Subject: Robot barista kiosk for shopping centres and stations

Hello,

We run unstaffed coffee points and want our own robot barista kiosk: a closed coffee cabinet in which a small robot makes each drink in full view of the customer. It serves hot and iced drinks with milk and syrup in 12 oz paper cups (90 mm rim, 110 mm tall). Customers order by touch and pay by card, phone or QR code. Two of them should be able to collect at the same time, and a seated customer must reach the cup, so it is handed over below 1000 mm. Nobody's hand may ever reach the moving robot.

The pitch allows 1650 mm of width, 1700 mm of depth from the wall to the foremost part, and 2400 mm of height. The kiosk stands with its back to a wall, is rolled into place by hand, and may weigh 600 kg dry. There is 230 V single phase with 4800 W, and no water or drain. One attendant calls once a day, so it must make 100 drinks between visits and be quick to refill and clean.

The robot must carry 1.5 kg besides its hand. Later we want to fit our own tools and pour from a jug as part of the performance, so its tool face must follow ISO 9409-1-50-4-M6. Our menu monitor has a VESA 100 mount.

We plan 100 kiosks a year and aim at a works cost below €30,000 each, appliances included. How and where you have things made is up to you.

Please send us a layout and tell us openly where it is tight.

Kind regards,
Head of Operations

## Design

## What the brief fixes

- **Stock for 100 drinks.** At up to 0.35 L a cup, the water is about 35 L. Two 18.9 L bottles give 37.8 L.
- **Current.** 4800 W / 230 V = 21 A, so the main breaker is 25 A.
- **Cup.** Full, it weighs about 0.4 kg. The 1.5 kg payload, not the cup, sizes the robot.
- **Height conflict.** The cup is collected below 1000 mm, but the supplies need the room under the worktop. A 500 mm refrigerator stands on a floor at 137 mm, with a 428 mm electrical plate above it: 137 + 500 + 428 = 1065 mm. The worktop therefore lies at 1170 mm, and the cup has to come down to the customer.

## Three choices that shape the kiosk

| Question | Chosen | Alternatives | Why they lose |
|---|---|---|---|
| Robot | six-axis arm in the middle of the worktop | gantry; SCARA | A gantry must span 1088 mm from cups to syrup, with rails above open cups. A SCARA's quill comes from above, but cups enter an opening 175 mm high, under the spouts |
| Hand-over | lift behind a shutter, as a lock | hatch straight into the robot's cell; turntable | The open hatch leads to the robot. A turntable stays at worktop height, 1170 mm |
| Body | welded steel tube and sheet | pressed panels; aluminium profile | Press tools don't pay at 100 a year. Bolted profile needs brackets and seals at every joint, against the cost aim |

## Reaching every spout

The arm stands at x = 0, y = 220. The syrup nozzle is farthest, at √(570² + 360²) = 674 mm. Links of 288 and 240 mm plus 192 mm from wrist to cup give 720 mm.

Five axes would carry a level cup. The sixth tips it, which the jug needs.

## Torque at full stretch

With everything in line, the payload hangs 528 + √(98² + 192²) = 744 mm from the shoulder.

- **Shoulder.** Payload and hand ask (1.5 × 0.744 + 0.5 × 0.675) × 9.81 = 14 N m. The arm's own weight adds about 30 N m by estimate, so the total is near 45 N m.
- **Large drive.** The motor gives 0.8 × 100 × 0.7 = 56 N m and the reducer bears 51 N m on average. The reducer governs.
- **Wrist pitch.** The payload alone asks 1.5 × 9.81 × 0.216 = 3.2 N m. With hand and wrist it is about 4.9 N m by estimate, against a rating of 5 N m.

Base, shoulder and elbow share one drive size, and the three wrist axes a smaller one. Two sets of turned parts then serve six joints, which helps the cost. Each drive has a frameless motor, a 100:1 strain-wave reducer on crossed rollers and a spring-applied brake. The brakes slip at 60 and 10 N m, below the reducers' peaks of 70 and 11 N m.

## A lock for each cup

Each hatch has a lift with 325 mm of stroke. Its platform takes the cup at 1178 mm and lowers it to 853 mm.

Two masts on the platform carry a 150 mm lid. With the lift down, the lid covers the 134 mm hole in the worktop, 1.5 mm above its collar. Only then does the shutter drop 276 mm to open. The lift may rise only while the shutter is shut.

The shutter closes upward, so its top carries a safety edge, and a light grid watches the opening. The 3.04 mm steel leaf weighs 0.28 × 0.337 × 0.00304 × 7850 = 2.25 kg, or 22 N. The lead-screw drive is rated at 50 N, and the lifts use the same slide.

## Frame, skins and glass

The frame is 38.1 × 2 mm square tube. One long span is the rear rail under the appliances, 1401 mm. Half of the coffee machine and ice maker, 482 N at mid-span, gives 482 × 1401 / 4 / 3303 mm³ = 51 MPa, against a yield of 235 MPa.

The front pane is one piece of 8 mm acrylic, bent hot round both corners. Over 20 K its 909 mm height grows about 1.1 mm more than the steel round it, so it floats in foam with 2 mm of play at the head.

## Pieces and how they are made

| Pieces | Material | Process | What it asks of the shape |
|---|---|---|---|
| Frame, door frames | mild steel S235 | sawn tube, welded | square cuts, few mitres, vents |
| Skins, doors, shelf | steel DC01 | laser, bent or rolled, powder-coated | one gauge, 1.52 mm |
| Worktop, pickup boxes | stainless 304 | laser, bent, welded | closed seams, drains |
| Column | plywood | routed, varnished | flat boards |
| Pod shell | ABS | vacuum-formed | 5° draft |
| Five arm housings | aluminium A356 | investment cast, seats milled | seats that step down from the front |
| Arm covers | PA12 | sintered, painted | snap lips along the layers |
| Hubs, shafts, end shields | aluminium 6061-T6 | turned | round sections |
| Seal rings, lift platforms | acetal | turned | simple steps |
| Fingers | aluminium 6061-T6 | milled | one flat shape for both |

The cost aim decides the castings. A billet for the upper arm measures 376 × 88 × 95.5 mm and weighs 8.5 kg, and most of it would become chips. Wax dies are the only metal moulds that we buy. The covers have no moulds at all.

## Bought units

These include the coffee machine, ice maker, syrup and cup dispensers, refrigerator, pump, screens, payment units, slides, reducers, motors and gripper. Four levelling casters are rated at 250 kg each. At 600 kg they carry 150 kg each on average. On an uneven floor the kiosk can rock on two diagonal ones, with about 300 kg on each, so they need a higher rating.

## Cables and hoses

The arm's cores run inside it, through tubes with an 8.1 mm bore in the hollow shafts, so nothing trails across the cups. Three fused 48 V pairs and a CAN pair feed a driver board at each joint. A plug below the worktop parts the cable.

Mains cable runs between glands into a closed breaker box. A priority relay in it carries the coffee machine's current and switches the syrup dispenser's heater, which has a live core of its own. Drains fall to an 18 L tank with self-closing couplings.

## Building it and serving it

1. Weld and coat the body.
2. Hang shutters and lifts, and set them plumb; then fit the casters.
3. Load the electrical plate through the left door opening and the appliances from the rear.
4. Fit the clear doors, then set the finished arm on its two dowels.
5. Fit glazing, column and pod.
6. Load the supplies, hang the service doors and close the rear.

The attendant works through the side doors. Cup tubes lift off, the grounds bin slides out and the grounds chute unclamps by hand.

## Check against the brief

| Target | Verdict |
|---|---|
| 1650 × 1700 × 2400 mm | Met with the doors shut: 1490 over the side lights, 1527 from pod to wall bumpers, 2150 high. Missed in width during service: an open lower door reaches 883 mm out |
| Back to a wall | Met: bumpers keep 151 mm free for air and plug. Where the wall runs on beside the kiosk, the doors meet it before their stays stop them, the lower ones at about 100° |
| 600 kg dry, rolled by hand | To be tested: about 500 kg by estimate |
| 230 V, 4800 W | Met with the priority relay. All at once would ask 2900 + 430 + 600 + 80 + 264 + 480 = 4754 W, and the arm's 3 s peaks of 15 A add 240 W, besides losses in the two supplies. The relay therefore switches off the syrup dispenser's heater alone, so that no pour is cut short, while the coffee machine draws over 5 A: 4754 + 240 − 600 = 4394 W leaves 406 W. The supplies lose about 110 W at an estimated 90% efficiency, so 296 W, half the dispenser's rating, remain for its pumps and controls. With the heater on, the coffee machine draws at most 5 × 230 = 1150 W, and the sum is 4994 − 2900 + 1150 = 3244 W before losses. Syrup drinks may take longer |
| No water or drain | Met: bottles and tank |
| Hand-over below 1000 mm, two at once | Met: 853 mm, two hatches |
| No hand at the robot | Not shown. The drives keep power for 0.5 s after a door switch trips. A hand at 1.6 m/s goes 0.8 m meanwhile, but a clear door is 0.72 m from the arm's middle. The doors need locks that hold until the arm stands. To be tested on the finished interlocks |
| 100 drinks | Cups met, 250. Water, 20 L of milk space and the waste tank to be tested with rinsing. Beans, ice, syrup and grounds still have to be worked out |
| Quick daily service | To be tested |
| Hot, iced, milk and syrup drinks; touch, card, phone and QR | Met: each has its unit in the model |
| Made in full view | Not shown: sight lines past the pod and menu screen to the spouts have to be drawn, standing and seated |
| 1.5 kg besides the hand | To be tested: about 45 of 51 N m at the shoulder, 4.9 of 5 at the wrist |
| ISO 9409-1-50-4-M6, VESA 100 | Met: four M6 on a 50 mm circle, with a 31.5 mm recess and a 6 mm dowel; four holes 100 mm apart |
| €30,000 | Not costed. Two drive sizes, laser and saw work, cast housings and bought appliances serve it |

Where it is tight:

- The wrist has almost no torque to spare at full payload. A cup asks far less. Hand and wrist have to be weighed before release; over 5 N m, the pitch joint needs a larger reducer.
- At its rated 20 N and a friction of 0.25, the gripper holds 2 × 0.25 × 20 = 10 N, or 1 kg. A 1.5 kg jug needs its own tool.
- The large reducer bears only 31 N m at 2000 rpm for its full life, so long fast moves at full stretch shorten it. Its life on the daily round is still to be calculated.
- The hand passes the syrup opening with about 5 mm by estimate, so that station must be taught with care.
- The lower doors swing 883 mm out, so the daily call needs free floor at both sides. The pitch leaves (1650 − 1490) / 2 = 80 mm a side: can you keep the rest clear of passers-by during the call? If not, the service access needs a new layout.
- The waste tank holds half of what the bottles do. Heavy rinsing fills it first. Full cups leave 37.8 − 35 = 2.8 L, or 28 mL a drink, so the rinsing needs a water budget.

## Doors wider than the pitch

The model below has the wide doors. They hold up its release until you have confirmed the floor. If you can't spare it, a way to the supplies that needs no floor beside the kiosk has to be worked out.

design.py (build123d, millimetres) builds the pieces and their assembly, and ends with product, the parts list, where each made piece names the folder of its shop programs. Its other words: bodies: what moves as one, the first standing still; joins: how the copies of a body hold; joints: a tree, each at 0 in the pose drawn; stops: copies that meet at the end of a range; couples: gears, screws, belts and cables; cables: drawn only; order: each copy with the way it comes from, and how far; show: about six seconds of the product at work; yearly: how many are made in a year; spec: the ratings, loads, sizes and flows of such a product; drives: what moves each axis; tools: tool points with their payload; tolerances: datums, sizes and fits that matter, by piece. Part 1 of 6:

FILE: design.py
"""Robotic barista kiosk: a welded steel cabinet with a six-axis arm, two cup lifts and two shuttered hatches."""

import math
from types import SimpleNamespace

from build123d import *


# ---- Stock
SHEET = 1.52  # 16 gauge skins
PLATE = 3.04  # 11 gauge brackets
PANE, GLASS = 4.76, 8  # side panes and their frames, and the front glazing
TUBE, TUBE_WALL = 38.1, 2  # square frame tube
VENT, VENT_FROM_END = 4, 45  # weld vent in each tube
PITCH = {2: 0.4, 2.5: 0.45, 3: 0.5, 4: 0.7, 5: 0.8, 6: 1, 8: 1.25}
TAP_DRILL = {2.5: 2.05, 3: 2.5, 4: 3.3, 5: 4.2, 6: 5, 8: 6.8}
CLEAR = {2: 2.4, 2.5: 2.9, 3: 3.4, 4: 4.5, 5: 5.5, 6: 6.6, 8: 9}
COUNTERBORE = {2.5: 5.2, 3: 6.5, 5: 10, 6: 11, 8: 14}
TAPPING_PILOT, TAPPING_CLEAR, COLUMN_PILOT = 3.3, 5, 3
WELD_NUT = {4: (9, 3.5), 5: (10, 4), 6: (11, 5)}  # DIN 929: across flats, height
FLANGE_NUT = {4: (7, 4.6, 10), 5: (8, 5, 11.8)}  # DIN 6923: across flats, height, flange
CLINCH_NUT = {3: (4.2, 6.3, 1.5), 4: (5.4, 7.9, 2)}  # shank, body, height
SEALING_WASHER, POD_WASHER, SHELL_WASHER = (6.4, 12, 1.6), (5.3, 15, 1.2), (4.3, 12, 1)  # bore, outside, thickness
LARGE_DOWEL, SMALL_DOWEL, BASE_DOWEL = (6, 12), (3, 8), (6, 40)  # ISO 2338

# ---- Cabinet
WIDTH, DEPTH, HEIGHT, CORNER = 1480, 1160, 2150, 130
SKIRT_Z, SILL_Z, CEILING_Z = 85, 1170, 2085
WRAP_Y = 160  # front skin, glazing and brow reach round to here
ROOF_BREAK_Y, ROOF_REAR_Z, ROOF_END_Z = 610, 2057, 2016
ROOF_BREAK_R, ROOF_REAR_R = 60, 35
WALL_Y, COVE_R, WALL_SEAM_Z = 500, 190, 1885
BAY_Y, BAY_TOP_R, BAY_FOOT_R, BAY_FALL = 490, 160, 150, 11  # window bay in each side wall; its head, and the clear door's, fall by this angle toward the rear
NICHE_X, NICHE_Z, NICHE_R = (-645, 700), 1350, 45
PEEP_X, PEEP_WIDTH, PEEP_Z, PEEP_R = -470, 332, (1685, 1848), 55  # window on the cup stock
STRIP_WIDTH, STRIP_THICK, STRIP_LAP = 18, 5, 6  # edge light, and how far it overhangs its edge
HALF = WIDTH / 2
INSIDE = HALF - SHEET
REAR_Y = DEPTH - SHEET

# ---- Frame
CASTER_X, CASTER_Y, CASTER_BOLTS, CASTER_PLATE = 693, (168, 1092), 58, (86, 130, 12.7)
FLOOR_Z = SKIRT_Z + CASTER_PLATE[2] + TUBE
WORKTOP_Z = SILL_Z - SHEET
SHELF_Z = WORKTOP_Z - TUBE
TOP_RAIL_Z = 1980
SIDE_RAIL_Y, RAIL_MITRE = 135, 35  # the mitred rear ends clear the doors' heels
POST_Y = WALL_Y + SHEET
FACE_POST_X, CENTRE_POST_X, SPUR_X, SHELF_BEARER_X = 215, 360, 590, (-160, 215)
REAR_POST_INSET = 26
REAR_SCREW_X, REAR_SCREW_ROW = (-630, -210, 210, 630), 9.5
WALL_SPACER, WALL_SPACER_X, BUMPER = (25.4, 2, 145), 540, 8  # they keep 150 to a wall, for air, the plug and an arm to the isolator
RAIL_LEVELS = (FLOOR_Z - TUBE / 2, SHELF_Z - TUBE / 2, TOP_RAIL_Z + TUBE / 2)

# ---- Doors
LOWER_DOOR = SimpleNamespace(front=254, low=122, high=1003, post=(FLOOR_Z, SHELF_Z - TUBE))
UPPER_DOOR = SimpleNamespace(front=594, low=1108, high=1985, post=(SHELF_Z, TOP_RAIL_Z))
DOOR_HEEL_Y, DOOR_GAP, DOOR_R = 1154, 3, 40
HINGE_Y, HINGE_INSET, HINGE_SPREAD = 1145.5, 8.5, 340  # hidden hinges
HINGE_BOLTS = [(-14, -26), (-14, 26)]
LOCK_FROM_EDGE, LOCK_CUTOUT, LOCK_FACE = 30, (24, 56), (32, 95)
HINGE_LEAF, DOOR_TUBE, DOOR_TUBE_WALL, STIFFENER_FROM_EDGE = 36, 19.05, 1.5, 100  # the frame behind each leaf
STAY_Y, STAY_ANGLE, STRAP_Y = 745, 115, 1060  # stay wire and earth strap of each door
CLEAR_DOOR = SimpleNamespace(front=189, rear=437, low=1199, high=2026, r=135)
GLASS_INSET, GLAZING_BAR = 12, (9.525, 12.7)
GLAZING_TAPE, PANE_HEAD_PLAY, PANE_END_PLAY = 2, 2, 3  # the front pane floats between bar and bead; 20 K add 1.1 to its height and 0.85 at each side
PANE_INSET, BEAD_INSET, BAR_INSET = GLASS_INSET + GLAZING_TAPE, GLASS_INSET - GLAZING_BAR[0], GLASS_INSET + GLASS + 2 * GLAZING_TAPE
BEAD_SCREWS, BEAD_COUNTERSINK = [(x, BEAD_INSET + GLAZING_BAR[0] / 2) for x in range(-580, 581, 232)], 6.8
PIVOT_Y, PIVOT_INSET, PIVOT_PIN, PIVOT_BOSS = CLEAR_DOOR.front + 14, 5, 5, 9  # each clear door turns on two pivots, this far behind its inner face
PIVOT_LEAF, PIVOT_LEAF_HOLES, PIVOT_THICK = (26, (6, 96)), [(0, 42), (0, 84)], 6
PIVOT_FOOT, PIVOT_FOOT_HOLES = (40, (-24, -4)), [(-13, -14), (13, -14)]
SWITCH_SCREW_X, SWITCH_X, SWITCH_Y = (-70, -48), INSIDE - 3, (330, 860)  # interlocks of the lower and upper doors
LATCH_Y, LATCH_RISE, LATCH_BARREL, LATCH_SCREWS, KEEPER = 410, 25, 19, (-30, -66), (26, 105, 6.35)
KEEPER_Y, CAM_REACH, CAM_THICK = CLEAR_DOOR.rear - 5 + KEEPER[0] / 2, 39, 2.5
CAM_HEEL, CAM_CRANK = 29, 10  # the cam bears on the keeper with its heel, and its cranked tip is the switch's target
LATCH_SWITCH, LATCH_SWITCH_THICK, LATCH_SWITCH_SCREWS = (-12, 45), 11, [(22, 0), (40, 0)]  # its face lies 2 over the tip of the locked steel cam
SWITCH_SPACER, SWITCH_SPACER_THICK = (14, 48), 15  # it keeps the steel keeper over three ranges from the switch's face
CATCH_PLAY = 0.5  # behind a lock's tongue, for the coat and the sheet's tolerance

# ---- Hatches
HATCH_X, HATCH_Z, HATCH_D = 387, 953, 246
BEZEL, BEZEL_R, BEZEL_THICK = 348, 50, 3
SHUTTER_WIDTH, SHUTTER_TOP_Z, SHUTTER_Y, SHUTTER_THICK = 280, 1090, 3.5, PLATE
SAFETY_EDGE, SAFETY_EDGE_FOOT = (262, 20, 4.5), 12  # it trips under 20 N and gives 12, while the shutter stops within 4
HATCH_SEAL = (8, 2.2)  # width and free height; it fills the gap between skin and shutter
GUIDE_SIZE, GUIDE_X, GUIDE_Z, GUIDE_SCREWS = (376, 17, 8), 148, 938, [(-166, 0), (166, 0)]  # an acetal guide at each edge of the leaf
GUIDE_BAR, GUIDE_WASHER = (9, 4.76), (4.3, 9, 0.8)  # it is screwed to a tapped bar that is stitch-welded behind the skin
GUIDE_LAP, GUIDE_PLAY, GUIDE_HOLE, GUIDE_NOTCH_Y = 4.5, (1, 0.3), 5, 24  # play beside and behind the leaf: the safety edge passes the spill bar by 2.2, more than the welded tray strays
BOX_WIDTH, BOX_Y, BOX_FLOOR_Z = 270, (10.5, 230), 812
LIFT_Y, PLATFORM_D, PLATFORM_THICK, LIFT_POST_D = 125, 130, 8, 19.05
POST_DOWEL_Y, POST_DOWEL_DEPTH, POST_DOWEL_SEAT = 6.3, 5.5, 3  # a pin at each end of the post keeps the platform from turning
LID_D, LID_GAP, LIFT_COLLAR = 150, 1.5, (139.7, 2, 8)  # a welded collar keeps spills out of each lift's hole; the lowered lift's lid overhangs it
KERB, WORKTOP_DRAINS, DRIP_TRAY = 5, [(-230, 425), (230, 425)], (130, 110, 22)  # the inner wall stands this far above the worktop in the niche
MAST_D, MASTS = 9.525, [(51, -24), (56, -8)]  # on the outer side, clear of the fingers and of the way out
CUP_SENSOR_Z, CUP_SENSOR_SCREWS = 900, 14
GUARD_AT, GUARD_SIZE, GUARD_SLOT, GUARD_SCREWS = (21, 960), (20, 258, 13), (8, 230), [(0, -122), (0, 122)]  # light grid behind each shutter
SPILL_BAR = (6.35, 19.05)  # the tray behind it holds 1 L
POST_COLLAR, DRAIN_STUB, DRAIN_AT = (25.4, 2, 20), (12.7, 1, 30), (70, 200)  # tubes as (diameter, wall, length)
SHUTTER_OPEN = round(SHUTTER_TOP_Z + SAFETY_EDGE[1] - BOX_FLOOR_Z - PLATE - SPILL_BAR[1])  # there its rubber edge stands in the slot of the sill

# ---- Lead screw slide, the same for shutters and lifts
STROKE, LEAD, JOURNAL, SCREW_BUSH = 325, 4, 5, 8
SLIDE_WIDTH, SLIDE_HEIGHT, SLIDE_WEB_Y = 52, 412, 27
SLIDE_HANGERS, SLIDE_WINGS, WING_DEPTH = [(-38, 0), (66, 0)], (-48, 76), 25  # a straight driver passes nut block and stepper
SLIDE_STAY_X, SLIDE_STAY_Y, SLIDE_STAY_FEET = (-115, -90, -62), (12, 140), [(-104, 60), (-104, 112)]  # from the hatch's middle
SETTING_HOLE = 9  # a slide's foot is set plumb within 2 each way
RAIL_LENGTH, RAIL_PITCH, RAIL_SCREWS = 395, 25, (-112.5, -37.5, 37.5, 112.5)  # miniature rail 12
CARRIAGE_LENGTH, CARRIAGE_HEIGHT, CARRIAGE_BOLTS, CARRIAGE_SCREW_SINK = 45, 13, 20, 5.5
STEPPER_BOLTS, STEPPER_PILOT = 31, 22  # NEMA 17
NUT_BLOCK_X, NUT_BLOCK_Y, NUT_BLOCK_HEIGHT = (-22, 52), (-18, SLIDE_WEB_Y - CARRIAGE_HEIGHT), 30
NUT_BOLTS, NUT_BORE, POST_OFFSET, SHUTTER_SCREWS = [(0, -8), (0, 8)], 10.8, 36, [(45, -8), (45, 8)]
END_SENSOR_X = -19

# ---- Column and pod
COLUMN_WIDTH, COLUMN_Z, COLUMN_R, COLUMN_THICK, SPACER_THICK = 380, (170, 1385), 55, 18, 12
COLUMN_Y = -COLUMN_THICK - SPACER_THICK
TRIM, SPACER_INSET = 1.52, 8
COLUMN_SCREWS = [(x, z) for x in (-150, 150) for z in (260, 560, 860)]
POD_D, POD_Y, POD_Z, POD_TILT, POD_FACE = 398, -135, 1298, 24, 5
POD_DRUM_D, POD_DRUM_DEPTH, POD_WALL, POD_DRAFT, POD_FLUTES = 384, 50, 2, 5, 18
POD_BACK = POD_FACE + POD_DRUM_DEPTH
POD_NECK = SimpleNamespace(width=260, y=(-165, 40), chamfers=(70, 40), r=16)  # an eight-sided tube on the pod's axis, from the drum to the column
POD_MOUNT = SimpleNamespace(width=356, z=(1128, 1373), r=60, rim=2, driver=12)  # the rounded plate that it stands on
POD_WINDOW, POD_PLATE_D = (120, 100), 352  # the steel plate backs the drum's whole floor and all four posts
POD_SCREWS = [(x, y) for x in (-80, 80) for y in (-110, -10)]
POD_BOLTS, SILL_BOLTS = [(x, 1237) for x in (-55, 55)], [(x, WORKTOP_Z - TUBE / 2) for x in (-55, 55)]  # to the fascia, and through it to the frame
POD_POST_D, POD_POSTS = 15.875, [(s * x, y) for x, y in ((146, -45), (60, 150)) for s in (-1, 1)]  # the face comes off by four screws from behind
POD_CABLE_Z, POD_CABLE_Y, POD_CABLE_D = 1119, -70, 20
FRONT_STOP_AT = (-70, -102)  # stop button between the hatches, on the left of the pod's neck
TOUCH_Y, TOUCH_WINDOW, SCANNER_Y, SCANNER_WINDOW = 33, (226, 146), -118, (60, 52)
SCREEN_FRAME, SCREEN_FRAME_Y = (288, 200, 1.5), 25
WEDGE_WIDTH, WEDGE_Y, WEDGE_HEIGHT, WEDGE_WALL, WEDGE_RIM, SCANNER_NOSE = 174, (-165, -77), (15, 2.5), 2.5, 6, 4.5
PAYMENT = {"Card reader": (95, 998, 45), "Card terminal": (-48, 977, 32), "Contactless reader": (-138, 1080, 32)}  # x, z, half span of the screws
PAYMENT_CABLE_D, PAYMENT_BUSHING, PAYMENT_ROOM = 32, 30, 38  # an RJ45 plug and a supply plug lie side by side in the fascia, and pass the bushing's bore of 24
LIGHT_FEED, BUSHING_ROOM = (165, 700), 28

# ---- Work cell and appliances
LAMP_X, LAMP_Y, LAMP_D, LAMP_CUTOUT = 597, 165, 128, 100
MENU_SIZE, MENU_AT, MENU_TILT = (645, 388, 35), (246, 400, 1864), 15
MENU_BRACKET_WIDTH, MENU_SHELF_Z, MENU_BOLT_Z, VESA = 140, 1790, 1755, 100  # VESA 100
COFFEE = SimpleNamespace(x=215, size=(340, 540, 830), outlet=25, alcove=230)  # the alcove's middle from the machine's, and its width
ICE = SimpleNamespace(x=-150, size=(357, 646, 685), outlet=-65, alcove=170)
SYRUP = SimpleNamespace(x=535, size=(250, 250, 410), outlet=35, alcove=154)
ALCOVE_TOP, SPOUT_Z = 265, 223  # above the shelf; every spout ends behind the wall, over the niche's edge
ICE_SEAM_Z, COFFEE_TRIM = 96, (8, 5)  # the ice maker's lower panel ends here; a bright strip edges the coffee machine's alcove
SYRUP_POST, SYRUP_HEADER_Z, SYRUP_RECESS, SYRUP_RIBS = 24, 197, 8, range(52, 107, 9)  # its front is a frame, with a ribbed panel beside the alcove
FRIDGE_SIZE, FRIDGE_AT, FRIDGE_BOLTS = (475, 440, 500), (405, 775), 300
BOTTLES_AT, BOTTLE_HEIGHT = [(-520, 420), (520, 410)], 490
TANK_SIZE, TANK_AT, BIN_SIZE, BIN_AT = (250, 250, 320), (-520, 700), (200, 250, 270), (52, 965)  # each has its own lane to the left door
SLED_X, SLED_ENDS, SLED_GRIP = (-640, 158), (90, 30), (100, 28)  # the bin rides on it
TANK_INLETS = [(-500, 785), (-590, 785), (-590, 640), (-590, 710), (-520, 620), (-515, 690)]  # from ice maker, coffee machine, both hatches and the worktop
APPLIANCE_Y, FOOT_INSET, STATION_Y = 509, 55, 580
SILL_SEAL_X, SILL_SEAL = (-316, 648), (10, 12)  # the appliances squeeze it by a quarter
GRID_SIZE = (168, 110, 16)
CUPS_X, CUPS_RING, STAND_SIZE, STAND_FOOT = -518, 108, (330, 330, 240), 30
CUPS_Y, CUP_TUBE_D, CUP_TUBE_Z, CUP_TUBE_HEIGHT, CUP_GATE = 670, 100, 35, 485, 2  # the tubes lift off the turret to be filled
DISPENSER_BOLTS = [(x, y) for x in (-110, 110) for y in (-80, 80)]
STAND_BOLTS = [(x, y) for x in (-147, 147) for y in (-110, 110)]
CUP_RIM, CUP_FOOT, CUP_HEIGHT = 90, 60, 110  # 12 oz cup
CUP_REST_Z, CUP_REST_Y, CUP_REST_BACK, CUP_EYE = 1223, (-148, -36), 42, 24  # a dropped cup stands here between the open fingers; y from the turret's middle
CABLE_PORTS, WATER_PORTS = [(120, 1085), (-380, 1085), (535, 800), (-520, 900)], [(310, 1085), (-380, 1010)]
DRAIN_PORTS, PORT_D, OUTLET_DEPTH = [(-250, 960), (155, 1015)], 50, 20
MILK_PORT, MILK_PROBE_AT, MILK_PROBE = (275, 975), (450, 900), (6, 150)  # the milk line rises straight into the coffee machine
SHELF_PORTS = CABLE_PORTS + WATER_PORTS + DRAIN_PORTS + [MILK_PORT]
CHUTE, CHUTE_AT = (76.2, 1.5, 640), (90, 910)  # wide enough for a puck of grounds
FERRULE, CHUTE_GASKET, CHUTE_CLAMP = (91, 2.85, 20, 28.6), 1.5, (104, 17)  # 3 inch clamp joint, ISO 2852: flange, its rim and taper, length; it opens by hand
GASKET_FREE = 1.9  # the clamp squeezes the chute's gasket by a fifth
WALL_PORTS, WALL_PORT_D = [(420, 1800), (-670, 1308), (-684, 1640), (684, 1640)], 20
PUMP_AT, PUMP_BOLTS = (-60, 680), [(x, y) for x in (-40, 40) for y in (-30, 30)]
PUMP_PORT_X, PUMP_PORTS, LEAK_SENSOR_AT = 55, [(74, 45), (90, 45)], (-200, 660)
FANS, FAN_BOLTS, FAN_DEPTH, FAN_GUARD = ([(520, 850)], [(-520, 1880), (520, 1880)]), 105, 38, 1.6  # they blow out
FAN_SCREEN, MESH, AIR_FILTERS, FILTER_FRAME = 1, 0.3, ((410, 145), (670, 225)), (15, 4)  # every vent is screened to 0.6; frame: width, thickness
INTAKES = ((-300, 300), (3, 7)), ((ICE.x, 1450), (5, 12))  # middle, columns and rows of slots
STOP_AT, ISOLATOR_AT, INLET_AT = (-610, 960), (-610, 885), (-610, 812)  # on a fixed plate at the rear, in reach round the corner
INLET_PLATE_X, INLET_PLATE_Y, INLET_PLATE_Z, INLET_WINDOW = -545, 846, (745, 1000), (90, 206)
BREAKER_BOX, BREAKER_BOX_AT, BREAKER_BOX_BOLTS = (200, 155, 90), (950, 910), 120  # it faces the lower left door
MAINS_COVER = SimpleNamespace(x=-642, y=1092, z=(768, 918), wall=2.5, gap=0.3, ear=(28, 18))  # it closes the plate's corner over inlet and isolator
MAINS_COVER_SCREWS = [(MAINS_COVER.y + MAINS_COVER.ear[0] / 2, z + s * MAINS_COVER.ear[1] / 2) for s, z in zip((-1, 1), MAINS_COVER.z)]
GLAND, GLAND_AT, MAINS_CABLE, INLET_EARTHS = 20, (1124, 792), 12, [(1105, 835), (1030, 785)]  # the supply's earth stud lies under the cover
ANTENNA_X, ANTENNA_Y, ANTENNA_SIZE = 500, 780, (60, 15)  # on the roof's slope
BREAKER_GLANDS, BREAKER_GLAND_HEIGHT = [(28 * k - 70, 35) for k in range(6)], 18
BUTTON_HOLE, INLET_HOLE, INLET_BOLTS, EARTH_Z, UPPER_EARTH = 22.3, 31, 29.2, 635, (-630, 1930)

# ---- Electrical plate
PANEL_SIZE, PANEL_Z, PANEL_RISE = (760, 428, 1.9), 847, 17  # the duct's level, and the middle of plate and hood above it
PANEL_SCREW_Y, HOOD_SCREW_Y = 202, 110
HOOD_SIZE, HOOD_THICK, HOOD_FLANGE = (670, 388, 150), 3, 40  # the supplies have 42 of free air above, 20 below and 25 between them
HOOD_FAN_Y = 140  # its fan draws air in below and at the far end, across the supplies, and blows it toward the cabinet's fan
HOOD_ENTRY, HOOD_SEAL = (640, 48), (3, 10)  # all cables enter from below; the foam strip under the roof is squeezed to 2
DIN_LENGTH, DIN_AT, DIN_SCREW_X = 460, [(0, 103), (90, -102)], (-222, 222)  # 35 mm DIN rail
DUCT_LENGTH, DUCT_SCREW_X = 640, (-280, 280)
CONTROL_BOARD, CONTROL_BOARDS_AT = (76, 110), [(-200, -102), (-280, -102)]  # left and right hatch
CONTROL_BOARD_HOLES = [(x, y) for x in (-33, 33) for y in (-50, 50)]
HATCH_PLUG_X, HATCH_PLUG_Y, HATCH_INLET_X, HATCH_INLET_Y = (-17, 17), -47, (-20, 0, 20), 48
BOARD_THICK, BOARD_POST = 1.6, 10


# ---- Arm joints: z runs from the reducer's flange seat toward the output
def joint_sizes(**sizes):
    j = SimpleNamespace(**sizes)
    j.skirt_z = j.flange_thick + 3.5
    j.skirt_bore = j.flange + 0.4
    j.mouth_z = j.skirt_z + 0.5  # where the next link's neck ends
    j.collar_z = j.mouth_z + SEAL_RING_HEIGHT  # its shoulder, which keeps the seal ring captive
    j.track = j.neck - 3
    j.hub_top = j.output_z + j.hub_height
    j.radial_z = j.output_z + j.hub_height / 2
    j.stack_z = j.rotor_z - 0.5
    j.stack_end = j.stack_z - j.stack
    j.waist = j.motor - 2  # the stator's shoulder and the end shield's pilot
    j.shield_z = j.bearing_z - 1.5
    j.post_z = j.shield_z - 3
    j.brake_z = j.bearing_z - 7
    j.tail_z = j.brake_z - BRAKE_LENGTH - 3.5
    j.tube_z = j.tail_z - 3
    j.board_z = j.post_z - LONG_POST
    j.back_z = j.crown_z + j.cover_height  # the seam between a link and its cover
    return j


BRAKE_LENGTH, LONG_POST, POST_ANGLE = 14, 25, 60
SEAL_RING_HEIGHT, O_RING, O_RING_GROOVE, O_RING_LEAD = 4, 1.5, (2.4, 2.2), (1, 20)  # the O-ring is squeezed 20%, past a lead-in of this length and angle, ISO 3601-2
TAIL_BEARING = (15, 24, 5)  # 6802
SHAFT_BORE, SHAFT_FLATS, CABLE_TUBE, CABLE_TUBE_WALL, TUBE_SEAT, TUBE_BUSH = 12, 14, 11.112, 1.5, 10, 6
PULLER_HOLES = [(-11.5, 0), (11.5, 0)]  # two screws in them jack the motor's encoder ring off its shaft
LARGE = joint_sizes(
    name="Large", barrel=88, neck=80, neck_z=86, neck_seat=42, rear_bore=80, post_circle=70, channel_at=35.5,
    flange=84, flange_thick=7, flange_circle=74, flange_screws=12, flange_thread=3, body=64, body_depth=28.5,
    output=54, output_z=20, output_circle=40, output_screws=12, shaft=24, bore=19,
    input=32, input_z=-35.5, input_circle=25.5, input_screws=6, input_thread=3, input_grip=21,
    hub=68, hub_height=12, radial_thread=5, radial_depth=12.5, dowel=LARGE_DOWEL, dowel_at=[(0, -28)],
    motor=60, stack=18, winding=4, stator_bore=43, air_gap=0.6, rotor_bore=33, rotor_z=-37.5, coils=18,
    bearing_z=-61.5, brake=56, brake_ohms=82, board=78, motor_plug=(23, -16), brake_plug=(11, 16),
    crown_z=-111, cover_height=26, cover_edge=22, slack=22, motor_torque=0.8, gear_torque=51, peak=70)
SMALL = joint_sizes(
    name="Small", barrel=66, neck=58, neck_z=-41, neck_seat=32, rear_bore=60, post_circle=49, channel_at=25.5,
    flange=62, flange_thick=5, flange_circle=53, flange_screws=6, flange_thread=2.5, body=45, body_depth=20,
    output=38, output_z=15, output_circle=29, output_screws=6, shaft=17, bore=14,
    input=29, input_z=-26, input_circle=24, input_screws=4, input_thread=2, input_grip=2.5,
    hub=48, hub_height=10, radial_thread=3, radial_depth=6.2, dowel=SMALL_DOWEL, dowel_at=[(0, -20)],
    motor=40, stack=8, winding=3.6, stator_bore=25.5, air_gap=0.4, rotor_bore=17, rotor_z=-35, coils=12,
    bearing_z=-49, brake=39, brake_ohms=144, board=58, motor_plug=(16.5, -12), brake_plug=(10, 12),
    crown_z=-94, cover_height=17, cover_edge=14, slack=14, motor_torque=0.1, gear_torque=5, peak=11)
RADIAL_ANGLES, RADIAL_SINK, HUB_COUNTERBORE = (45, 135, 225, 315), 0.3, 6
SLIP, BOND = 0.03, 0.05  # play of a pilot and of a bonded seat
DOWEL_PLAY, DOWEL_POSITION = 0.03, 0.025  # a hub's dowel slips into the link, whose hole takes an oversize reamer; the zone of both holes
BUSH_PRESS, TUBE_PRESS = 0.02, 0.04  # interference of bush and cable tube
TUBE_JOURNAL = TUBE_SEAT - 0.07  # the pressed bush closes by 0.02, which leaves 0.05 of running play
BUS_PEG, BUS_PEG_X, BUS_PEG_Y = 1.7, (15.2, 13.2), (-3.5, 4)  # pegs of the two bus sockets, from the axis and from the far post
BOARD_EYE, BOARD_HOLE, BOARD_NOTCH, BOARD_SLOT = 10, 2.7, 9, 2.4  # the slot opens the eye: a board slips off the harness sideways
RATIO, EFFICIENCY = 100, 0.7

# ---- Arm links
ARM_Y, SHOULDER_HEIGHT, UPPER_ARM, FOREARM = 220, 216, 288, 240
BASE_PLATE, BASE_PLATE_THICK, BASE_PLATE_R, BASE_PLATE_BOLTS = 146, 24, 12, 116
BASE_FOOT, BASE_BOLT_CIRCLE = 124, 100
BASE_DOWELS, BASE_DOWEL_RISE = [(-47, 22), (47, 22)], 7  # they locate arm and plate on the pedestal
ARM_HATCH, BASE_PLATE_FLOOR = LARGE.rear_bore, 4  # the plate carries the arm's socket, and comes off for the first joint's board
ARM_SOCKET, ARM_PLUG = (23, 5, 12), 55  # M23 circular connector: thread, collar and nose; length of its plug
PEDESTAL = (150, 200, 9.53)
BLEND, KNEE, TAPER_EASE, TAPER_R = 6.4, 10, 12, 200  # a half-round beam turns into each barrel round a knee of this inner radius
LINK_WALL, RIB, RIB_COUNT, RIB_RISE = 3.5, 3, 3, 14  # the cables pass behind the ribs
COVER_WALL, CAP_EDGE = 1.6, 12
COVER_REBATE, SNAP_GROOVE = (2.2, 5), (1.6, 2, 2.5)  # in a link's rim: wall left and depth; wall left, distance from the seam and width
LIP = SimpleNamespace(thick=1, root=5, play=0.2)  # a cover's lip stands free of its wall from this depth on, so that it springs
BARB = SimpleNamespace(width=12, catch=0.4, play=0.1, height=2, ramp=1.6)
UPPER_BEAM = SimpleNamespace(length=UPPER_ARM, joint=LARGE, ends=(LARGE.barrel, LARGE.barrel))
FORE_BEAM = SimpleNamespace(length=FOREARM, joint=SMALL, ends=(SMALL.barrel, LARGE.barrel))
ELBOW_STEP, WRIST_NECK = -2, 80  # from the elbow's flange seat to the first wrist joint's, and from that joint's hub to the next axis
ELBOW_FLOOR, ELBOW_EYE, ELBOW_CIRCLE, ELBOW_THREAD = 9, 46, 56, 8
SHIELD_NOTCH, NECK_EYE, NECK_HOLLOW, CHANNEL = 12, 16, 43, 7
SHOULDER_CAP_AT, SHOULDER_CAP_TILT, SHOULDER_CAP_CIRCLE, SHOULDER_CAP_SEAT = 30, 45, 52, 2.2
SHOULDER_HOLLOW, SHOULDER_OPENING = (46, 20), 44
TOOL_FLANGE, TOOL_CIRCLE, TOOL_RECESS, TOOL_DOWEL, TOOL_DOWEL_DEPTH = 63, 50, 31.5, 6, 7  # ISO 9409-1-50-4-M6
TOOL_Z = SMALL.hub_top + 14
BASE_Z = SILL_Z + BASE_PLATE_THICK
BASE_SEAT = SHOULDER_HEIGHT - LARGE.neck_z  # the first joint's flange seat above the arm's foot
JAW_X, JAW_STROKE, JAW_NECK, JAW_CHEEK, JAW_SCREW_Z, GRIP_Z = 31.5, 22.5, 10, 6, (57, 65), 112
FINGER_THICK, FINGER_R, FINGER_WIDTH, FINGER_ROOT, FINGER_ARC, PAD, PAD_ARC, OPENING = 5, 41, 5, 10, 42, 1, 40, 100
FINGER_CENTRE = (OPENING / 2 + PAD - FINGER_R, GRIP_Z)
POSE = {"base": 144, "shoulder": 4, "elbow": -154.5, "wrist pitch": -21, "wrist yaw": 92, "flange": 3}
LIMITS = {"base": 360, "shoulder": 180, "elbow": 156, "wrist pitch": 360, "wrist yaw": 360, "flange": 360}

CUT = Mode.SUBTRACT
ON_BASE = (Align.CENTER, Align.CENTER, Align.MIN)
CENTRE = [(0, 0)]


# ---- Features that many pieces share
def ring_of(circle, count, start=0):
    angles = [math.radians(start + 360 * k / count) for k in range(count)]
    return [(circle / 2 * math.cos(a), circle / 2 * math.sin(a)) for a in angles]


def square_of(side, x=0, y=0):
    return [(x + i * side / 2, y + k * side / 2) for i in (-1, 1) for k in (-1, 1)]


def rod(d, z0, z1, at=CENTRE, on=Plane.XY, mode=Mode.ADD):
    """Cylinders between two levels of a plane, in the part being built."""
    with Locations(*[on.location * Pos(x, y, min(z0, z1)) for x, y in at]):
        Cylinder(d / 2, abs(z1 - z0), align=ON_BASE, mode=mode)


def bore(d, z0, z1, at=CENTRE, on=Plane.XY):
    rod(d, z0, z1, at, on, CUT)


def tapped(thread, z0, z1, at=CENTRE, on=Plane.XY):
    """Blind threads from z0 to z1, drilled two pitches deeper."""
    bore(thread, z0, z1, at, on)
    bore(TAP_DRILL[thread], z1, z1 + math.copysign(2 * PITCH[thread], z1 - z0), at, on)


def reamed(d, z0, z1, at=CENTRE, on=Plane.XY):
    """Blind dowel holes from z0 to z1, drilled 1 deeper."""
    bore(d, z0, z1, at, on)
    bore(round(d - 0.2, 1), z1, z1 + math.copysign(1, z1 - z0), at, on)


def outline(points, on=Plane.XY):
    """A polygon; a third number rounds that corner."""
    with BuildSketch(on) as sketch:
        corners = [p[:2] for p in points]
        turning = sum(a[0] * b[1] - a[1] * b[0] for a, b in zip(corners, corners[1:] + corners[:1]))
        Polygon(*(corners if turning > 0 else corners[::-1]), align=None)
        for x, y, r in (p for p in points if len(p) > 2 and p[2]):
            fillet(sketch.vertices().sort_by_distance((x, y, 0))[0], r)
    return sketch.sketch


def prism(points, z0, z1, on=Plane.XY, mode=Mode.ADD):
    extrude(outline(points, on.offset(min(z0, z1))), abs(z1 - z0), dir=on.z_dir, mode=mode)


def block(xs, ys, zs, r=0, on=Plane.XY, mode=Mode.ADD):
    """A box between two values on each axis, with its upright edges rounded."""
    prism([(xs[0], ys[0], r), (xs[1], ys[0], r), (xs[1], ys[1], r), (xs[0], ys[1], r)], *zs, on, mode)


def span(size, middle=0):
    return middle - size / 2, middle + size / 2


def half_section(points, rounds=()):
    """Corners (diameter, z) of a turned piece; a third number chamfers that corner, or rounds it if its index is in rounds."""
    with BuildSketch(Plane.XZ) as sketch:
        add(outline([(p[0] / 2, p[1]) for p in points]))
        for k, p in enumerate(points):
            if len(p) > 2:
                (fillet if k in rounds else chamfer)(sketch.vertices().sort_by_distance((p[0] / 2, p[1], 0))[0], p[2])
    return sketch.sketch


def bent(points, thick):
    """Corners of a bent sheet's section. The metal lies left of the line; a third number is that bend's inner radius."""
    line = [Vector(*p[:2]) for p in points]
    ways = [(b - a).normalized() for a, b in zip(line, line[1:])]
    near, far = [], []
    for p, given, a, b in zip(line, points, [ways[0], *ways], [*ways, ways[-1]]):
        q = p + Vector(-a.Y - b.Y, a.X + b.X) * (thick / (1 + a.dot(b)))
        inner, turn = given[2] if len(given) > 2 else thick, a.cross(b).Z
        radii = (0, 0) if abs(turn) < 1e-6 else (inner + thick, inner) if turn > 0 else (inner, inner + thick)
        near.append((p.X, p.Y, radii[0]))
        far.append((q.X, q.Y, radii[1]))
    return near + far[::-1]


def plan(inset, back):
    """The cabinet's ground plan from the front to y = back, set in from the skin."""
    x, r = HALF - inset, CORNER - inset
    return [(-x, inset, r), (x, inset, r), (x, back), (-x, back)]


def wrap(inset, thick, z0, z1, back=WRAP_Y):
    """A band round the front and both corners."""
    prism(plan(inset, back), z0, z1)
    prism(plan(inset + thick, back + 1), z0, z1, mode=CUT)


def top_edges(builder, end=-1):
    return builder.faces().sort_by(Axis.Z)[end].outer_wire().edges()


FRONT = Plane.XZ  # x to the right, then height; its normal points at the customer
SIDE = Plane.YZ  # depth, then height; its normal points to the right


# ---- Frame: sawn tubes along z
def frame_tube(length, pilots=(), mitre=0, bolts=(), size=TUBE, wall=TUBE_WALL):
    with BuildPart() as tube:
        block(span(size), span(size), (0, length))
        block(span(size - 2 * wall), span(size - 2 * wall), (0, length), mode=CUT)
        if mitre:
            short = length - TUBE * math.tan(math.radians(mitre))
            prism([(-TUBE / 2, length), (TUBE / 2, short), (TUBE / 2, length)], -TUBE, TUBE, FRONT, CUT)
        bore(VENT, 0, -TUBE, [(0, VENT_FROM_END)], SIDE)
        if pilots:
            bore(TAPPING_PILOT, 0, -TUBE, pilots, FRONT)
        if bolts:
            bore(CLEAR[5], 0, TUBE, bolts, SIDE)
            bore(COUNTERBORE[5], 0, -TUBE, bolts, SIDE)  # lets the head pass the near wall
    return tube.part


def make_side_rail():
    return frame_tube(REAR_Y - SIDE_RAIL_Y, mitre=RAIL_MITRE)


def make_top_side_rail():
    return frame_tube(REAR_Y - POST_Y - TUBE, mitre=RAIL_MITRE)


def make_cross_rail():
    return frame_tube(2 * (INSIDE - TUBE))


def make_rear_rail():
    """Its pilots, like those of the centre posts, are drilled from one template once the frame is welded."""
    return frame_tube(2 * (INSIDE - TUBE), [(s * REAR_SCREW_ROW, INSIDE - TUBE + x) for x in REAR_SCREW_X for s in (-1, 1)])


def make_front_rail():
    return frame_tube(WIDTH - 2 * CORNER)


def make_sill_rail():
    with BuildPart() as rail:
        add(frame_tube(WIDTH - 2 * CORNER, bolts=[(0, HALF - CORNER + x) for x, _ in SILL_BOLTS]))
        bore(3, 0, TUBE, [(SHEET + TUBE / 2 - y, HALF - CORNER + x) for x, y in BEAD_SCREWS], FRONT)
    return rail.part


def make_worktop_rail():
    return frame_tube(2 * INSIDE)


def make_spur():
    return frame_tube(SIDE_RAIL_Y - SHEET - TUBE)


def make_worktop_bearer():
    return frame_tube(WALL_Y - SHEET - 2 * TUBE)


def make_shelf_bearer():
    return frame_tube(REAR_Y - POST_Y - 2 * TUBE)


def make_side_post():
    return frame_tube(SHELF_Z - TUBE - FLOOR_Z)


def make_centre_post():
    return frame_tube(SHELF_Z - TUBE - FLOOR_Z, [(0, PANEL_Z + PANEL_RISE - FLOOR_Z + s * y) for s in (-1, 1) for y in (PANEL_SCREW_Y, HOOD_SCREW_Y)])


def make_face_post():
    return frame_tube(SHELF_Z - FLOOR_Z)


def hinge_post(door):
    length, offset = door.post[1] - door.post[0], HINGE_Y - REAR_Y + TUBE / 2
    return frame_tube(length, bolts=[(offset + x, length / 2 + s * HINGE_SPREAD + y) for s in (-1, 1) for x, y in HINGE_BOLTS])


def make_lower_post():
    return hinge_post(LOWER_DOOR)


def make_upper_post():
    return hinge_post(UPPER_DOOR)


def make_wall_post():
    return frame_tube(HEIGHT - SHEET - SHELF_Z)


def make_tube_cap():
    with BuildPart() as cap:
        block(span(TUBE - TUBE_WALL), span(TUBE - TUBE_WALL), (0, SHEET), 1)
    return cap.part


def make_wall_spacer():
    size, wall, length = WALL_SPACER
    return frame_tube(length, size=size, wall=wall)


def make_wall_bumper():
    size, wall, _ = WALL_SPACER
    with BuildPart() as bumper:
        block(span(size), span(size), (0, BUMPER), 3)
        block(span(size - 2 * wall), span(size - 2 * wall), (-14, 0), 2)
    return bumper.part


def pipe(d, wall, length):
    with BuildPart() as tube:
        rod(d, 0, length)
        bore(d - 2 * wall, 0, length)
    return tube.part


def make_grounds_chute():
    return pipe(*CHUTE)


def ferrule_flange(d):
    """The tapered flange's thickness at a diameter."""
    return FERRULE[1] + (FERRULE[0] - d) / 2 * math.tan(math.radians(FERRULE[2]))


def make_chute_ferrule():
    (d, wall, _), (flange, rim, _, length) = CHUTE, FERRULE
    with BuildPart() as ferrule:
        revolve(half_section([(d - 2 * wall, 0), (flange, 0), (flange, rim), (d, ferrule_flange(d)), (d, length), (d - 2 * wall, length)]), Axis.Z)
    return ferrule.part


def make_chute_gasket():
    return make_washer(CHUTE[0] - 2 * CHUTE[1], FERRULE[0], GASKET_FREE)


def make_chute_clamp_jaw():
    (outside, width), inside, root = CHUTE_CLAMP, CHUTE[0] + 4, FERRULE[0] + 1
    groove = [(d, s * (ferrule_flange(d) + CHUTE_GASKET / 2)) for d, s in ((inside, 1), (root, 1), (root, -1), (inside, -1))]
    with BuildPart() as jaw:
        revolve(half_section([(inside, -width / 2), (outside, -width / 2, 3), (outside, width / 2, 3), (inside, width / 2), *groove]), Axis.Z, 180)
        for s in (-1, 1):  # lugs of hinge and screw
            block((s * (outside / 2 - 4), s * (outside / 2 + 16)), (0, 10), span(10))
    return jaw.part


def make_chute_clamp():
    x = CHUTE_CLAMP[0] / 2 + 9
    with BuildPart() as clamp:
        add(make_chute_clamp_jaw())
        rod(12, -10, -40, [(x, 0)], FRONT)  # wing nut
        block(span(36, x), (34, 50), span(4), 5)
    return clamp.part


def make_caster_plate():
    with BuildPart() as plate:
        block(span(CASTER_PLATE[0]), span(CASTER_PLATE[1]), (0, CASTER_PLATE[2]), 6)
        bore(8, 0, CASTER_PLATE[2], square_of(CASTER_BOLTS))
    return plate.part


def make_pedestal():
    with BuildPart() as plate:
        block(span(PEDESTAL[0]), span(PEDESTAL[1]), (0, PEDESTAL[2]), 6)
        bore(8, 0, PEDESTAL[2], square_of(BASE_PLATE_BOLTS))
        bore(ARM_HATCH, 0, PEDESTAL[2])
        bore(BASE_DOWEL[0], 0, PEDESTAL[2], BASE_DOWELS)
    return plate.part


# ---- Decks and skins
def post_notches(posts):
    """Clears the posts at (x, y) on both sides, and both rear corners."""
    for s in (-1, 1):
        for x, y in posts:
            block(span(TUBE + 2, s * x), span(TUBE + 2, y + TUBE / 2), (0, SHEET), mode=CUT)
        block((s * (HALF - REAR_POST_INSET - TUBE - 1), s * HALF), (REAR_Y - TUBE - 1, DEPTH), (0, SHEET), mode=CUT)


def switch_screws(y):
    return [(s * (SWITCH_X + x), y) for s in (-1, 1) for x in SWITCH_SCREW_X]


def feet_of(appliance):
    """Tapped feet of an appliance, from the middle of its front edge."""
    w, d, _ = appliance.size
    return [(s * (w / 2 - FOOT_INSET), y) for s in (-1, 1) for y in (FOOT_INSET, d - FOOT_INSET)]


APPLIANCE_BOLTS = [(a.x + x, APPLIANCE_Y + y) for a in (COFFEE, ICE, SYRUP) for x, y in feet_of(a)]
SHELF_BOLTS = APPLIANCE_BOLTS + [(CUPS_X + x, CUPS_Y + y) for x, y in STAND_BOLTS]
PAYMENT_SCREWS = [(x + s * half, z) for x, z, half in PAYMENT.values() for s in (-1, 1)]
MENU_BOLTS = [(MENU_AT[0] + s * VESA / 2, MENU_BOLT_Z) for s in (-1, 1)]
STAY_FOOT_SCREWS = [(s * HATCH_X + x, y) for s in (-1, 1) for x, y in SLIDE_STAY_FEET]


def make_floor():
    with BuildPart() as floor:
        prism(plan(SHEET, REAR_Y), 0, SHEET)
        post_notches([(FACE_POST_X, SHEET), (INSIDE - TUBE / 2, SIDE_RAIL_Y), (CENTRE_POST_X, POST_Y)])
        bore(TAPPING_PILOT, 0, SHEET, [(PUMP_AT[0] + x, PUMP_AT[1] + y) for x, y in PUMP_BOLTS] + switch_screws(SWITCH_Y[0]) + STAY_FOOT_SCREWS)
        bore(CLEAR[6], 0, SHEET, square_of(FRIDGE_BOLTS, *FRIDGE_AT))
    return floor.part


def make_shelf():
    with BuildPart() as shelf:
        block(span(2 * INSIDE), (POST_Y, REAR_Y), (0, SHEET))
        post_notches([(INSIDE - TUBE / 2, POST_Y)])
        bore(CLEAR[6], 0, SHEET, SHELF_BOLTS)
        bore(PORT_D, 0, SHEET, SHELF_PORTS)
        bore(TAPPING_PILOT, 0, SHEET, switch_screws(SWITCH_Y[1]))
        bore(CHUTE[0] - 2 * CHUTE[1], 0, SHEET, [CHUTE_AT])
    return shelf.part


def make_worktop():
    with BuildPart() as top:
        prism(plan(SHEET, WALL_Y), 0, SHEET)
        bore(PLATFORM_D + 4, 0, SHEET, [(s * HATCH_X, LIFT_Y) for s in (-1, 1)])
        bore(CLEAR[8] + 1, 0, SHEET, square_of(BASE_PLATE_BOLTS, 0, ARM_Y))
        bore(ARM_HATCH, 0, SHEET, [(0, ARM_Y)])
        bore(DRAIN_STUB[0] - 2 * DRAIN_STUB[1], 0, SHEET, WORKTOP_DRAINS)
        bore(CLEAR[8], 0, SHEET, [(x, ARM_Y + y) for x, y in BASE_DOWELS])
        bore(CLEAR[3], 0, SHEET, BEAD_SCREWS)
    return top.part


def column_holes(z0, z1, payment_d, pod_d, on=Plane.XY):
    """Screw and cable holes that pass through skin, spacer and fascia alike."""
    bore(CLEAR[4], z0, z1, PAYMENT_SCREWS, on)
    bore(payment_d, z0, z1, [p[:2] for p in PAYMENT.values()], on)
    bore(pod_d, z0, z1, [(0, POD_CABLE_Z)], on)


def make_front_skin():
    with BuildPart() as skin:
        wrap(0, SHEET, SKIRT_Z, SILL_Z)
        bore(HATCH_D, 0, -SHEET, [(s * HATCH_X, HATCH_Z) for s in (-1, 1)], FRONT)
        bore(TAPPING_CLEAR, 0, -SHEET, COLUMN_SCREWS, FRONT)
        column_holes(0, -SHEET, PAYMENT_BUSHING, WALL_PORT_D, FRONT)
        bore(WALL_PORT_D, 0, -SHEET, [LIGHT_FEED], FRONT)
        bore(CLEAR[6], 0, -SHEET, SILL_BOLTS, FRONT)
    return skin.part


def make_brow():
    with BuildPart() as brow:
        wrap(0, SHEET, CEILING_Z, HEIGHT)
    return brow.part


def bay(grow, front=WRAP_Y):
    low, high, y = SILL_Z - grow, CEILING_Z + grow, BAY_Y + grow
    return [(front, low), (y, low, BAY_FOOT_R + grow), (y, high - (y - front) * math.tan(math.radians(BAY_FALL)), BAY_TOP_R + grow), (front, high)]


def make_side_wall():
    with BuildPart() as wall:
        prism([(WRAP_Y, SKIRT_Z), (DEPTH, SKIRT_Z), (DEPTH, ROOF_REAR_Z, ROOF_REAR_R + SHEET),
               (ROOF_BREAK_Y, HEIGHT, ROOF_BREAK_R + SHEET), (WRAP_Y, HEIGHT)], 0, SHEET)
        prism(bay(0), 0, SHEET, mode=CUT)
        for door in (LOWER_DOOR, UPPER_DOOR):
            y, low, high, r = door.front - DOOR_GAP, door.low - DOOR_GAP, door.high + DOOR_GAP, DOOR_R + DOOR_GAP
            prism([(y, low, r), (DEPTH, low), (DEPTH, high), (y, high, r)], 0, SHEET, mode=CUT)
    return wall.part


ROOF_FALL = math.degrees(math.atan2(HEIGHT - ROOF_REAR_Z, DEPTH - ROOF_BREAK_Y))
ANTENNA = Pos(ANTENNA_X, ROOF_BREAK_Y, HEIGHT) * Rot(-ROOF_FALL, 0, 0) * Pos(0, ANTENNA_Y - ROOF_BREAK_Y, 0)


def make_roof():
    with BuildPart() as roof:
        line = [(DEPTH, ROOF_END_Z), (DEPTH, ROOF_REAR_Z, ROOF_REAR_R), (ROOF_BREAK_Y, HEIGHT, ROOF_BREAK_R), (0, HEIGHT)]
        prism(bent(line, SHEET), -HALF, HALF, SIDE)
        prism(plan(SHEET, DEPTH + 1), 0, HEIGHT + 1, mode=Mode.INTERSECT)
        bore(GLAND + 0.3, -PLATE, PLATE, on=Plane(ANTENNA))
    return roof.part

def make_ceiling():
    with BuildPart() as ceiling:
        prism(bent([(0, CEILING_Z), (WALL_Y, CEILING_Z, COVE_R), (WALL_Y, WALL_SEAM_Z)], SHEET), -HALF, HALF, SIDE)
        prism(plan(SHEET, DEPTH), 0, HEIGHT, mode=Mode.INTERSECT)
        bore(LAMP_CUTOUT, CEILING_Z, HEIGHT, [(s * LAMP_X, LAMP_Y) for s in (-1, 1)])
        bore(CLINCH_NUT[3][0], CEILING_Z, HEIGHT, BEAD_SCREWS)
    return ceiling.part


def peep(grow):
    (left, right), low, high = span(PEEP_WIDTH + 2 * grow, PEEP_X), PEEP_Z[0] - grow, PEEP_Z[1] + grow
    rise, run = PEEP_R, 2 * PEEP_R
    return [(left + run, low, 20), (right - run, low, 20), (right, low + rise, 30), (right, high, PEEP_R), (left, high, PEEP_R), (left, low + rise, 30)]


def niche(grow, low):
    left, right, top, r = NICHE_X[0] - grow, NICHE_X[1] + grow, NICHE_Z + grow, NICHE_R + grow
    return [(left, low), (right, low), (right, top, r), (left, top, r)]


def make_inner_wall():
    with BuildPart() as wall:
        block(span(2 * INSIDE), (SHELF_Z, WALL_SEAM_Z), (0, SHEET))
        prism(niche(0, SILL_Z + KERB), 0, SHEET, mode=CUT)
        prism(peep(0), 0, SHEET, mode=CUT)
        bore(CLEAR[6], 0, SHEET, MENU_BOLTS)
        bore(WALL_PORT_D, 0, SHEET, WALL_PORTS)
    return wall.part


def make_stock_window():
    with BuildPart() as pane:
        prism(peep(15), 0, PANE)
    return pane.part


def rear_panel(level, low, high):
    """A screwed rear panel with intake slots and fan grilles."""
    block(span(2 * INSIDE), (low, high), (0, SHEET), 2)
    rows = (RAIL_LEVELS[level] + REAR_SCREW_ROW, RAIL_LEVELS[level + 1] - REAR_SCREW_ROW)
    bore(TAPPING_CLEAR, 0, SHEET, [(x, z) for x in REAR_SCREW_X for z in rows])
    for s in (-1, 1):
        block(span(WALL_SPACER[0] + 8, s * WALL_SPACER_X), span(WALL_SPACER[0] + 8, RAIL_LEVELS[1]), (0, SHEET), 3, mode=CUT)
    bore(CLEAR[4], 0, SHEET, [hole for fan in FANS[level] for hole in square_of(FAN_BOLTS, *fan)])
    with BuildSketch(mode=Mode.PRIVATE) as slots:
        with Locations(INTAKES[level][0]), GridLocations(130, 16, *INTAKES[level][1]):
            SlotOverall(110, 7)
        with Locations(*FANS[level]), GridLocations(0, 11, 1, 9):
            SlotOverall(94, 7)
    extrude(slots.sketch, SHEET, mode=CUT)


def make_lower_rear_panel():
    with BuildPart() as panel:
        rear_panel(0, SKIRT_Z, RAIL_LEVELS[1] - 0.5)
        block(*map(span, INLET_WINDOW, ISOLATOR_AT), (0, SHEET), 6, mode=CUT)
    return panel.part


BREAKER_WALL = Plane((INLET_PLATE_X - PLATE, *BREAKER_BOX_AT), x_dir=(0, -1, 0), z_dir=(-1, 0, 0))
INLET_WALL = SIDE.offset(INLET_PLATE_X - PLATE)


def make_inlet_plate():
    rear, hinge_z = FRONT.offset(-REAR_Y), sum(LOWER_DOOR.post) / 2 + HINGE_SPREAD
    with BuildPart() as plate:
        prism(bent([(INLET_PLATE_X, INLET_PLATE_Y), (INLET_PLATE_X, REAR_Y), (REAR_POST_INSET + TUBE - HALF, REAR_Y)], PLATE), *INLET_PLATE_Z)
        bore(BUTTON_HOLE, 0, PLATE, [STOP_AT, ISOLATOR_AT], rear)
        bore(INLET_HOLE, 0, PLATE, [INLET_AT], rear)
        bore(CLEAR[4], 0, PLATE, square_of(INLET_BOLTS, *INLET_AT), rear)
        bore(CLEAR[4], 0, -PLATE, square_of(BREAKER_BOX_BOLTS), BREAKER_WALL)
        bore(GLAND + 8, 0, -PLATE, on=BREAKER_WALL)  # for the gland in the box's back
        bore(GLAND + 0.3, 0, PLATE, [GLAND_AT], INLET_WALL)
        bore(4, 0, PLATE, MAINS_COVER_SCREWS, INLET_WALL)
        bore(12, INLET_PLATE_X, INLET_PLATE_X - PLATE, [(HINGE_Y + y, hinge_z + z) for y, z in HINGE_BOLTS], SIDE)  # for the driver of the hinge's bolts
    return plate.part


def make_mains_cover():
    c, side, rear = MAINS_COVER, INLET_PLATE_X - PLATE, REAR_Y - PLATE - MAINS_COVER.gap
    (low, high), (ear_width, ear_height) = c.z, c.ear
    with BuildPart() as cover:
        prism([(c.x, c.y), (side, c.y), (side, rear, PLATE), (c.x, rear)], low, high)
        block((side - c.wall, side), (c.y, c.y + ear_width), (low - ear_height, high + ear_height))
        block((c.x + c.wall, side), (c.y + c.wall, rear), (low + c.wall, high - c.wall), mode=CUT)
        bore(CLEAR[4], 0, -c.wall, MAINS_COVER_SCREWS, INLET_WALL)
    return cover.part


def make_upper_rear_panel():
    with BuildPart() as panel:
        rear_panel(1, RAIL_LEVELS[1] + 0.5, ROOF_END_Z - 1)
    return panel.part


# ---- Doors: x is the cabinet's depth, y runs from the door's middle, z points outward
def service_door(door):
    low, high = span(door.high - door.low)
    with BuildPart() as leaf:
        prism([(door.front, low, DOOR_R), (DOOR_HEEL_Y, low, 2), (DOOR_HEEL_Y, high, 2), (door.front, high, DOOR_R)], -SHEET, 0)
        block(span(LOCK_CUTOUT[0], door.front + LOCK_FROM_EDGE), span(LOCK_CUTOUT[1]), (-SHEET, 0), 1, mode=CUT)
    return leaf.part


def make_lower_door():
    return service_door(LOWER_DOOR)


def make_upper_door():
    return service_door(UPPER_DOOR)


def rail_start(door):
    return door.front + STIFFENER_FROM_EDGE - DOOR_TUBE / 2


def door_tube(length):
    return frame_tube(length, size=DOOR_TUBE, wall=DOOR_TUBE_WALL)


def make_lower_door_rail():
    return door_tube(HINGE_Y - HINGE_LEAF - rail_start(LOWER_DOOR))


def make_upper_door_rail():
    return door_tube(HINGE_Y - HINGE_LEAF - rail_start(UPPER_DOOR))


def make_door_stiffener():
    return door_tube(2 * HINGE_SPREAD - DOOR_TUBE)


def clear_door_outline(grow, middle=0):
    low, high = span(CLEAR_DOOR.high - CLEAR_DOOR.low + 2 * grow, middle)
    front, rear, r = CLEAR_DOOR.front - grow, CLEAR_DOOR.rear + grow, CLEAR_DOOR.r + grow
    return [(front, low, 3), (rear, low, r), (rear, high - (rear - front) * math.tan(math.radians(BAY_FALL)), r), (front, high, 3)]


def pivot_holes(holes, middle=0):
    half = (CLEAR_DOOR.high - CLEAR_DOOR.low) / 2
    return [(PIVOT_Y + x, middle + s * (half - y)) for x, y in holes for s in (-1, 1)]


def make_window_frame():
    middle = (CLEAR_DOOR.low + CLEAR_DOOR.high) / 2
    with BuildPart() as frame:
        block((WRAP_Y, WALL_Y), (SILL_Z, CEILING_Z), (0, PANE))
        fillet(frame.edges().filter_by(Axis.Z).sort_by_distance((WALL_Y, CEILING_Z, 0))[0], COVE_R)
        prism(clear_door_outline(DOOR_GAP, middle), 0, PANE, mode=CUT)
        bore(4, 0, PANE, pivot_holes(PIVOT_FOOT_HOLES, middle))
    return frame.part


def make_clear_door():
    with BuildPart() as pane:
        prism(clear_door_outline(0), -PANE, 0)
        bore(CLEAR[4], -PANE, 0, pivot_holes(PIVOT_LEAF_HOLES) + [(LATCH_Y, LATCH_RISE + z) for z in LATCH_SCREWS])
        bore(LATCH_BARREL + 0.4, -PANE, 0, [(LATCH_Y, LATCH_RISE)])
    return pane.part


def make_latch_keeper():
    with BuildPart() as keeper:
        block(span(KEEPER[0]), span(KEEPER[1], -LATCH_RISE), (-KEEPER[2], 0), 3)
        block((0, SWITCH_SPACER[1]), span(24), (-KEEPER[2], 0), 3)
        bore(4, -KEEPER[2], 0, LATCH_SWITCH_SCREWS)
    return keeper.part


def make_switch_spacer():
    with BuildPart() as spacer:
        block(SWITCH_SPACER, span(20), (0, SWITCH_SPACER_THICK), 2)
        bore(CLEAR[4], 0, SWITCH_SPACER_THICK, LATCH_SWITCH_SCREWS)
    return spacer.part


def make_front_glazing():
    with BuildPart() as pane:
        wrap(PANE_INSET, GLASS, SILL_Z + GLAZING_TAPE, CEILING_Z - PANE_HEAD_PLAY - GLAZING_TAPE, WRAP_Y - PANE_END_PLAY)
    return pane.part


def make_glazing_tape():
    with BuildPart() as tape:
        for inset in (GLASS_INSET, PANE_INSET + GLASS):
            wrap(inset, GLAZING_TAPE, GLAZING_TAPE, GLAZING_BAR[1] - 1, WRAP_Y - PANE_END_PLAY)
        wrap(GLASS_INSET, BAR_INSET - GLASS_INSET, 0, GLAZING_TAPE, WRAP_Y - PANE_END_PLAY)
    return tape.part


def make_glazing_bar():
    with BuildPart() as bar:
        wrap(BAR_INSET, GLAZING_BAR[0], 0, GLAZING_BAR[1])
    return bar.part


def make_glazing_bead():  # behind the edge light
    width, height = GLAZING_BAR
    with BuildPart() as bead:
        wrap(BEAD_INSET, width, 0, height)
        with Locations(*[(x, y, height) for x, y in BEAD_SCREWS]):
            CounterSinkHole(CLEAR[3] / 2, BEAD_COUNTERSINK / 2, counter_sink_angle=90)
    return bead.part


# ---- Hatches and their slides
def make_bezel():
    with BuildPart() as bezel:
        block(span(BEZEL), span(BEZEL), (0, BEZEL_THICK), BEZEL_R)
        bore(HATCH_D, 0, BEZEL_THICK)
    return bezel.part


SLIDE_MIDDLE = -SLIDE_HEIGHT / 2
SHUTTER_SLIDE_AT = (-POST_OFFSET, SHUTTER_Y + SHUTTER_THICK - NUT_BLOCK_Y[0])  # from the hatch's middle
LIFT_SLIDE_AT = (-POST_OFFSET, LIFT_Y)
LIFT_POST_LENGTH = SILL_Z + LIFT_COLLAR[2] - PLATFORM_THICK - (BOX_FLOOR_Z + SLIDE_MIDDLE + STROKE / 2 + NUT_BLOCK_HEIGHT / 2)
SHUTTER_TOP = SHUTTER_TOP_Z - (BOX_FLOOR_Z + SLIDE_MIDDLE + STROKE / 2)  # above its nut block
SLIDE_FOOT_Z, MAST_LENGTH = BOX_FLOOR_Z - SLIDE_HEIGHT, STROKE + LID_GAP


def make_shutter():
    (left, right), low = span(SHUTTER_WIDTH, POST_OFFSET), -NUT_BLOCK_HEIGHT / 2
    with BuildPart() as shutter:
        prism([(left, low, 30), (right, low, 30), (right, SHUTTER_TOP, 5), (left, SHUTTER_TOP, 5)], 0, SHUTTER_THICK)
        bore(3, 0, SHUTTER_THICK, SHUTTER_SCREWS)
    return shutter.part


def make_safety_edge():
    length, height, thick = SAFETY_EDGE
    front, back = SHUTTER_THICK, SHUTTER_THICK - thick
    with BuildPart() as edge:
        ramp = [(-SAFETY_EDGE_FOOT, 0), (-SAFETY_EDGE_FOOT, -0.2), (-2, back)]  # its foot tapers to the leaf
        prism([*ramp, (height, back, 2), (height, front, 2), (0, front), (0, 0)], *span(length), SIDE)
    return edge.part


GUIDE_REBATE = SHUTTER_WIDTH / 2 + GUIDE_PLAY[0] - GUIDE_X  # from the line of the screws
GUIDE_SEAT = -GUIDE_BAR[0] / 2 - 0.5  # the rebate over the bar
GUIDE_LIP = SHEET + GUIDE_SIZE[2] - SHUTTER_Y - SHUTTER_THICK - GUIDE_PLAY[1]
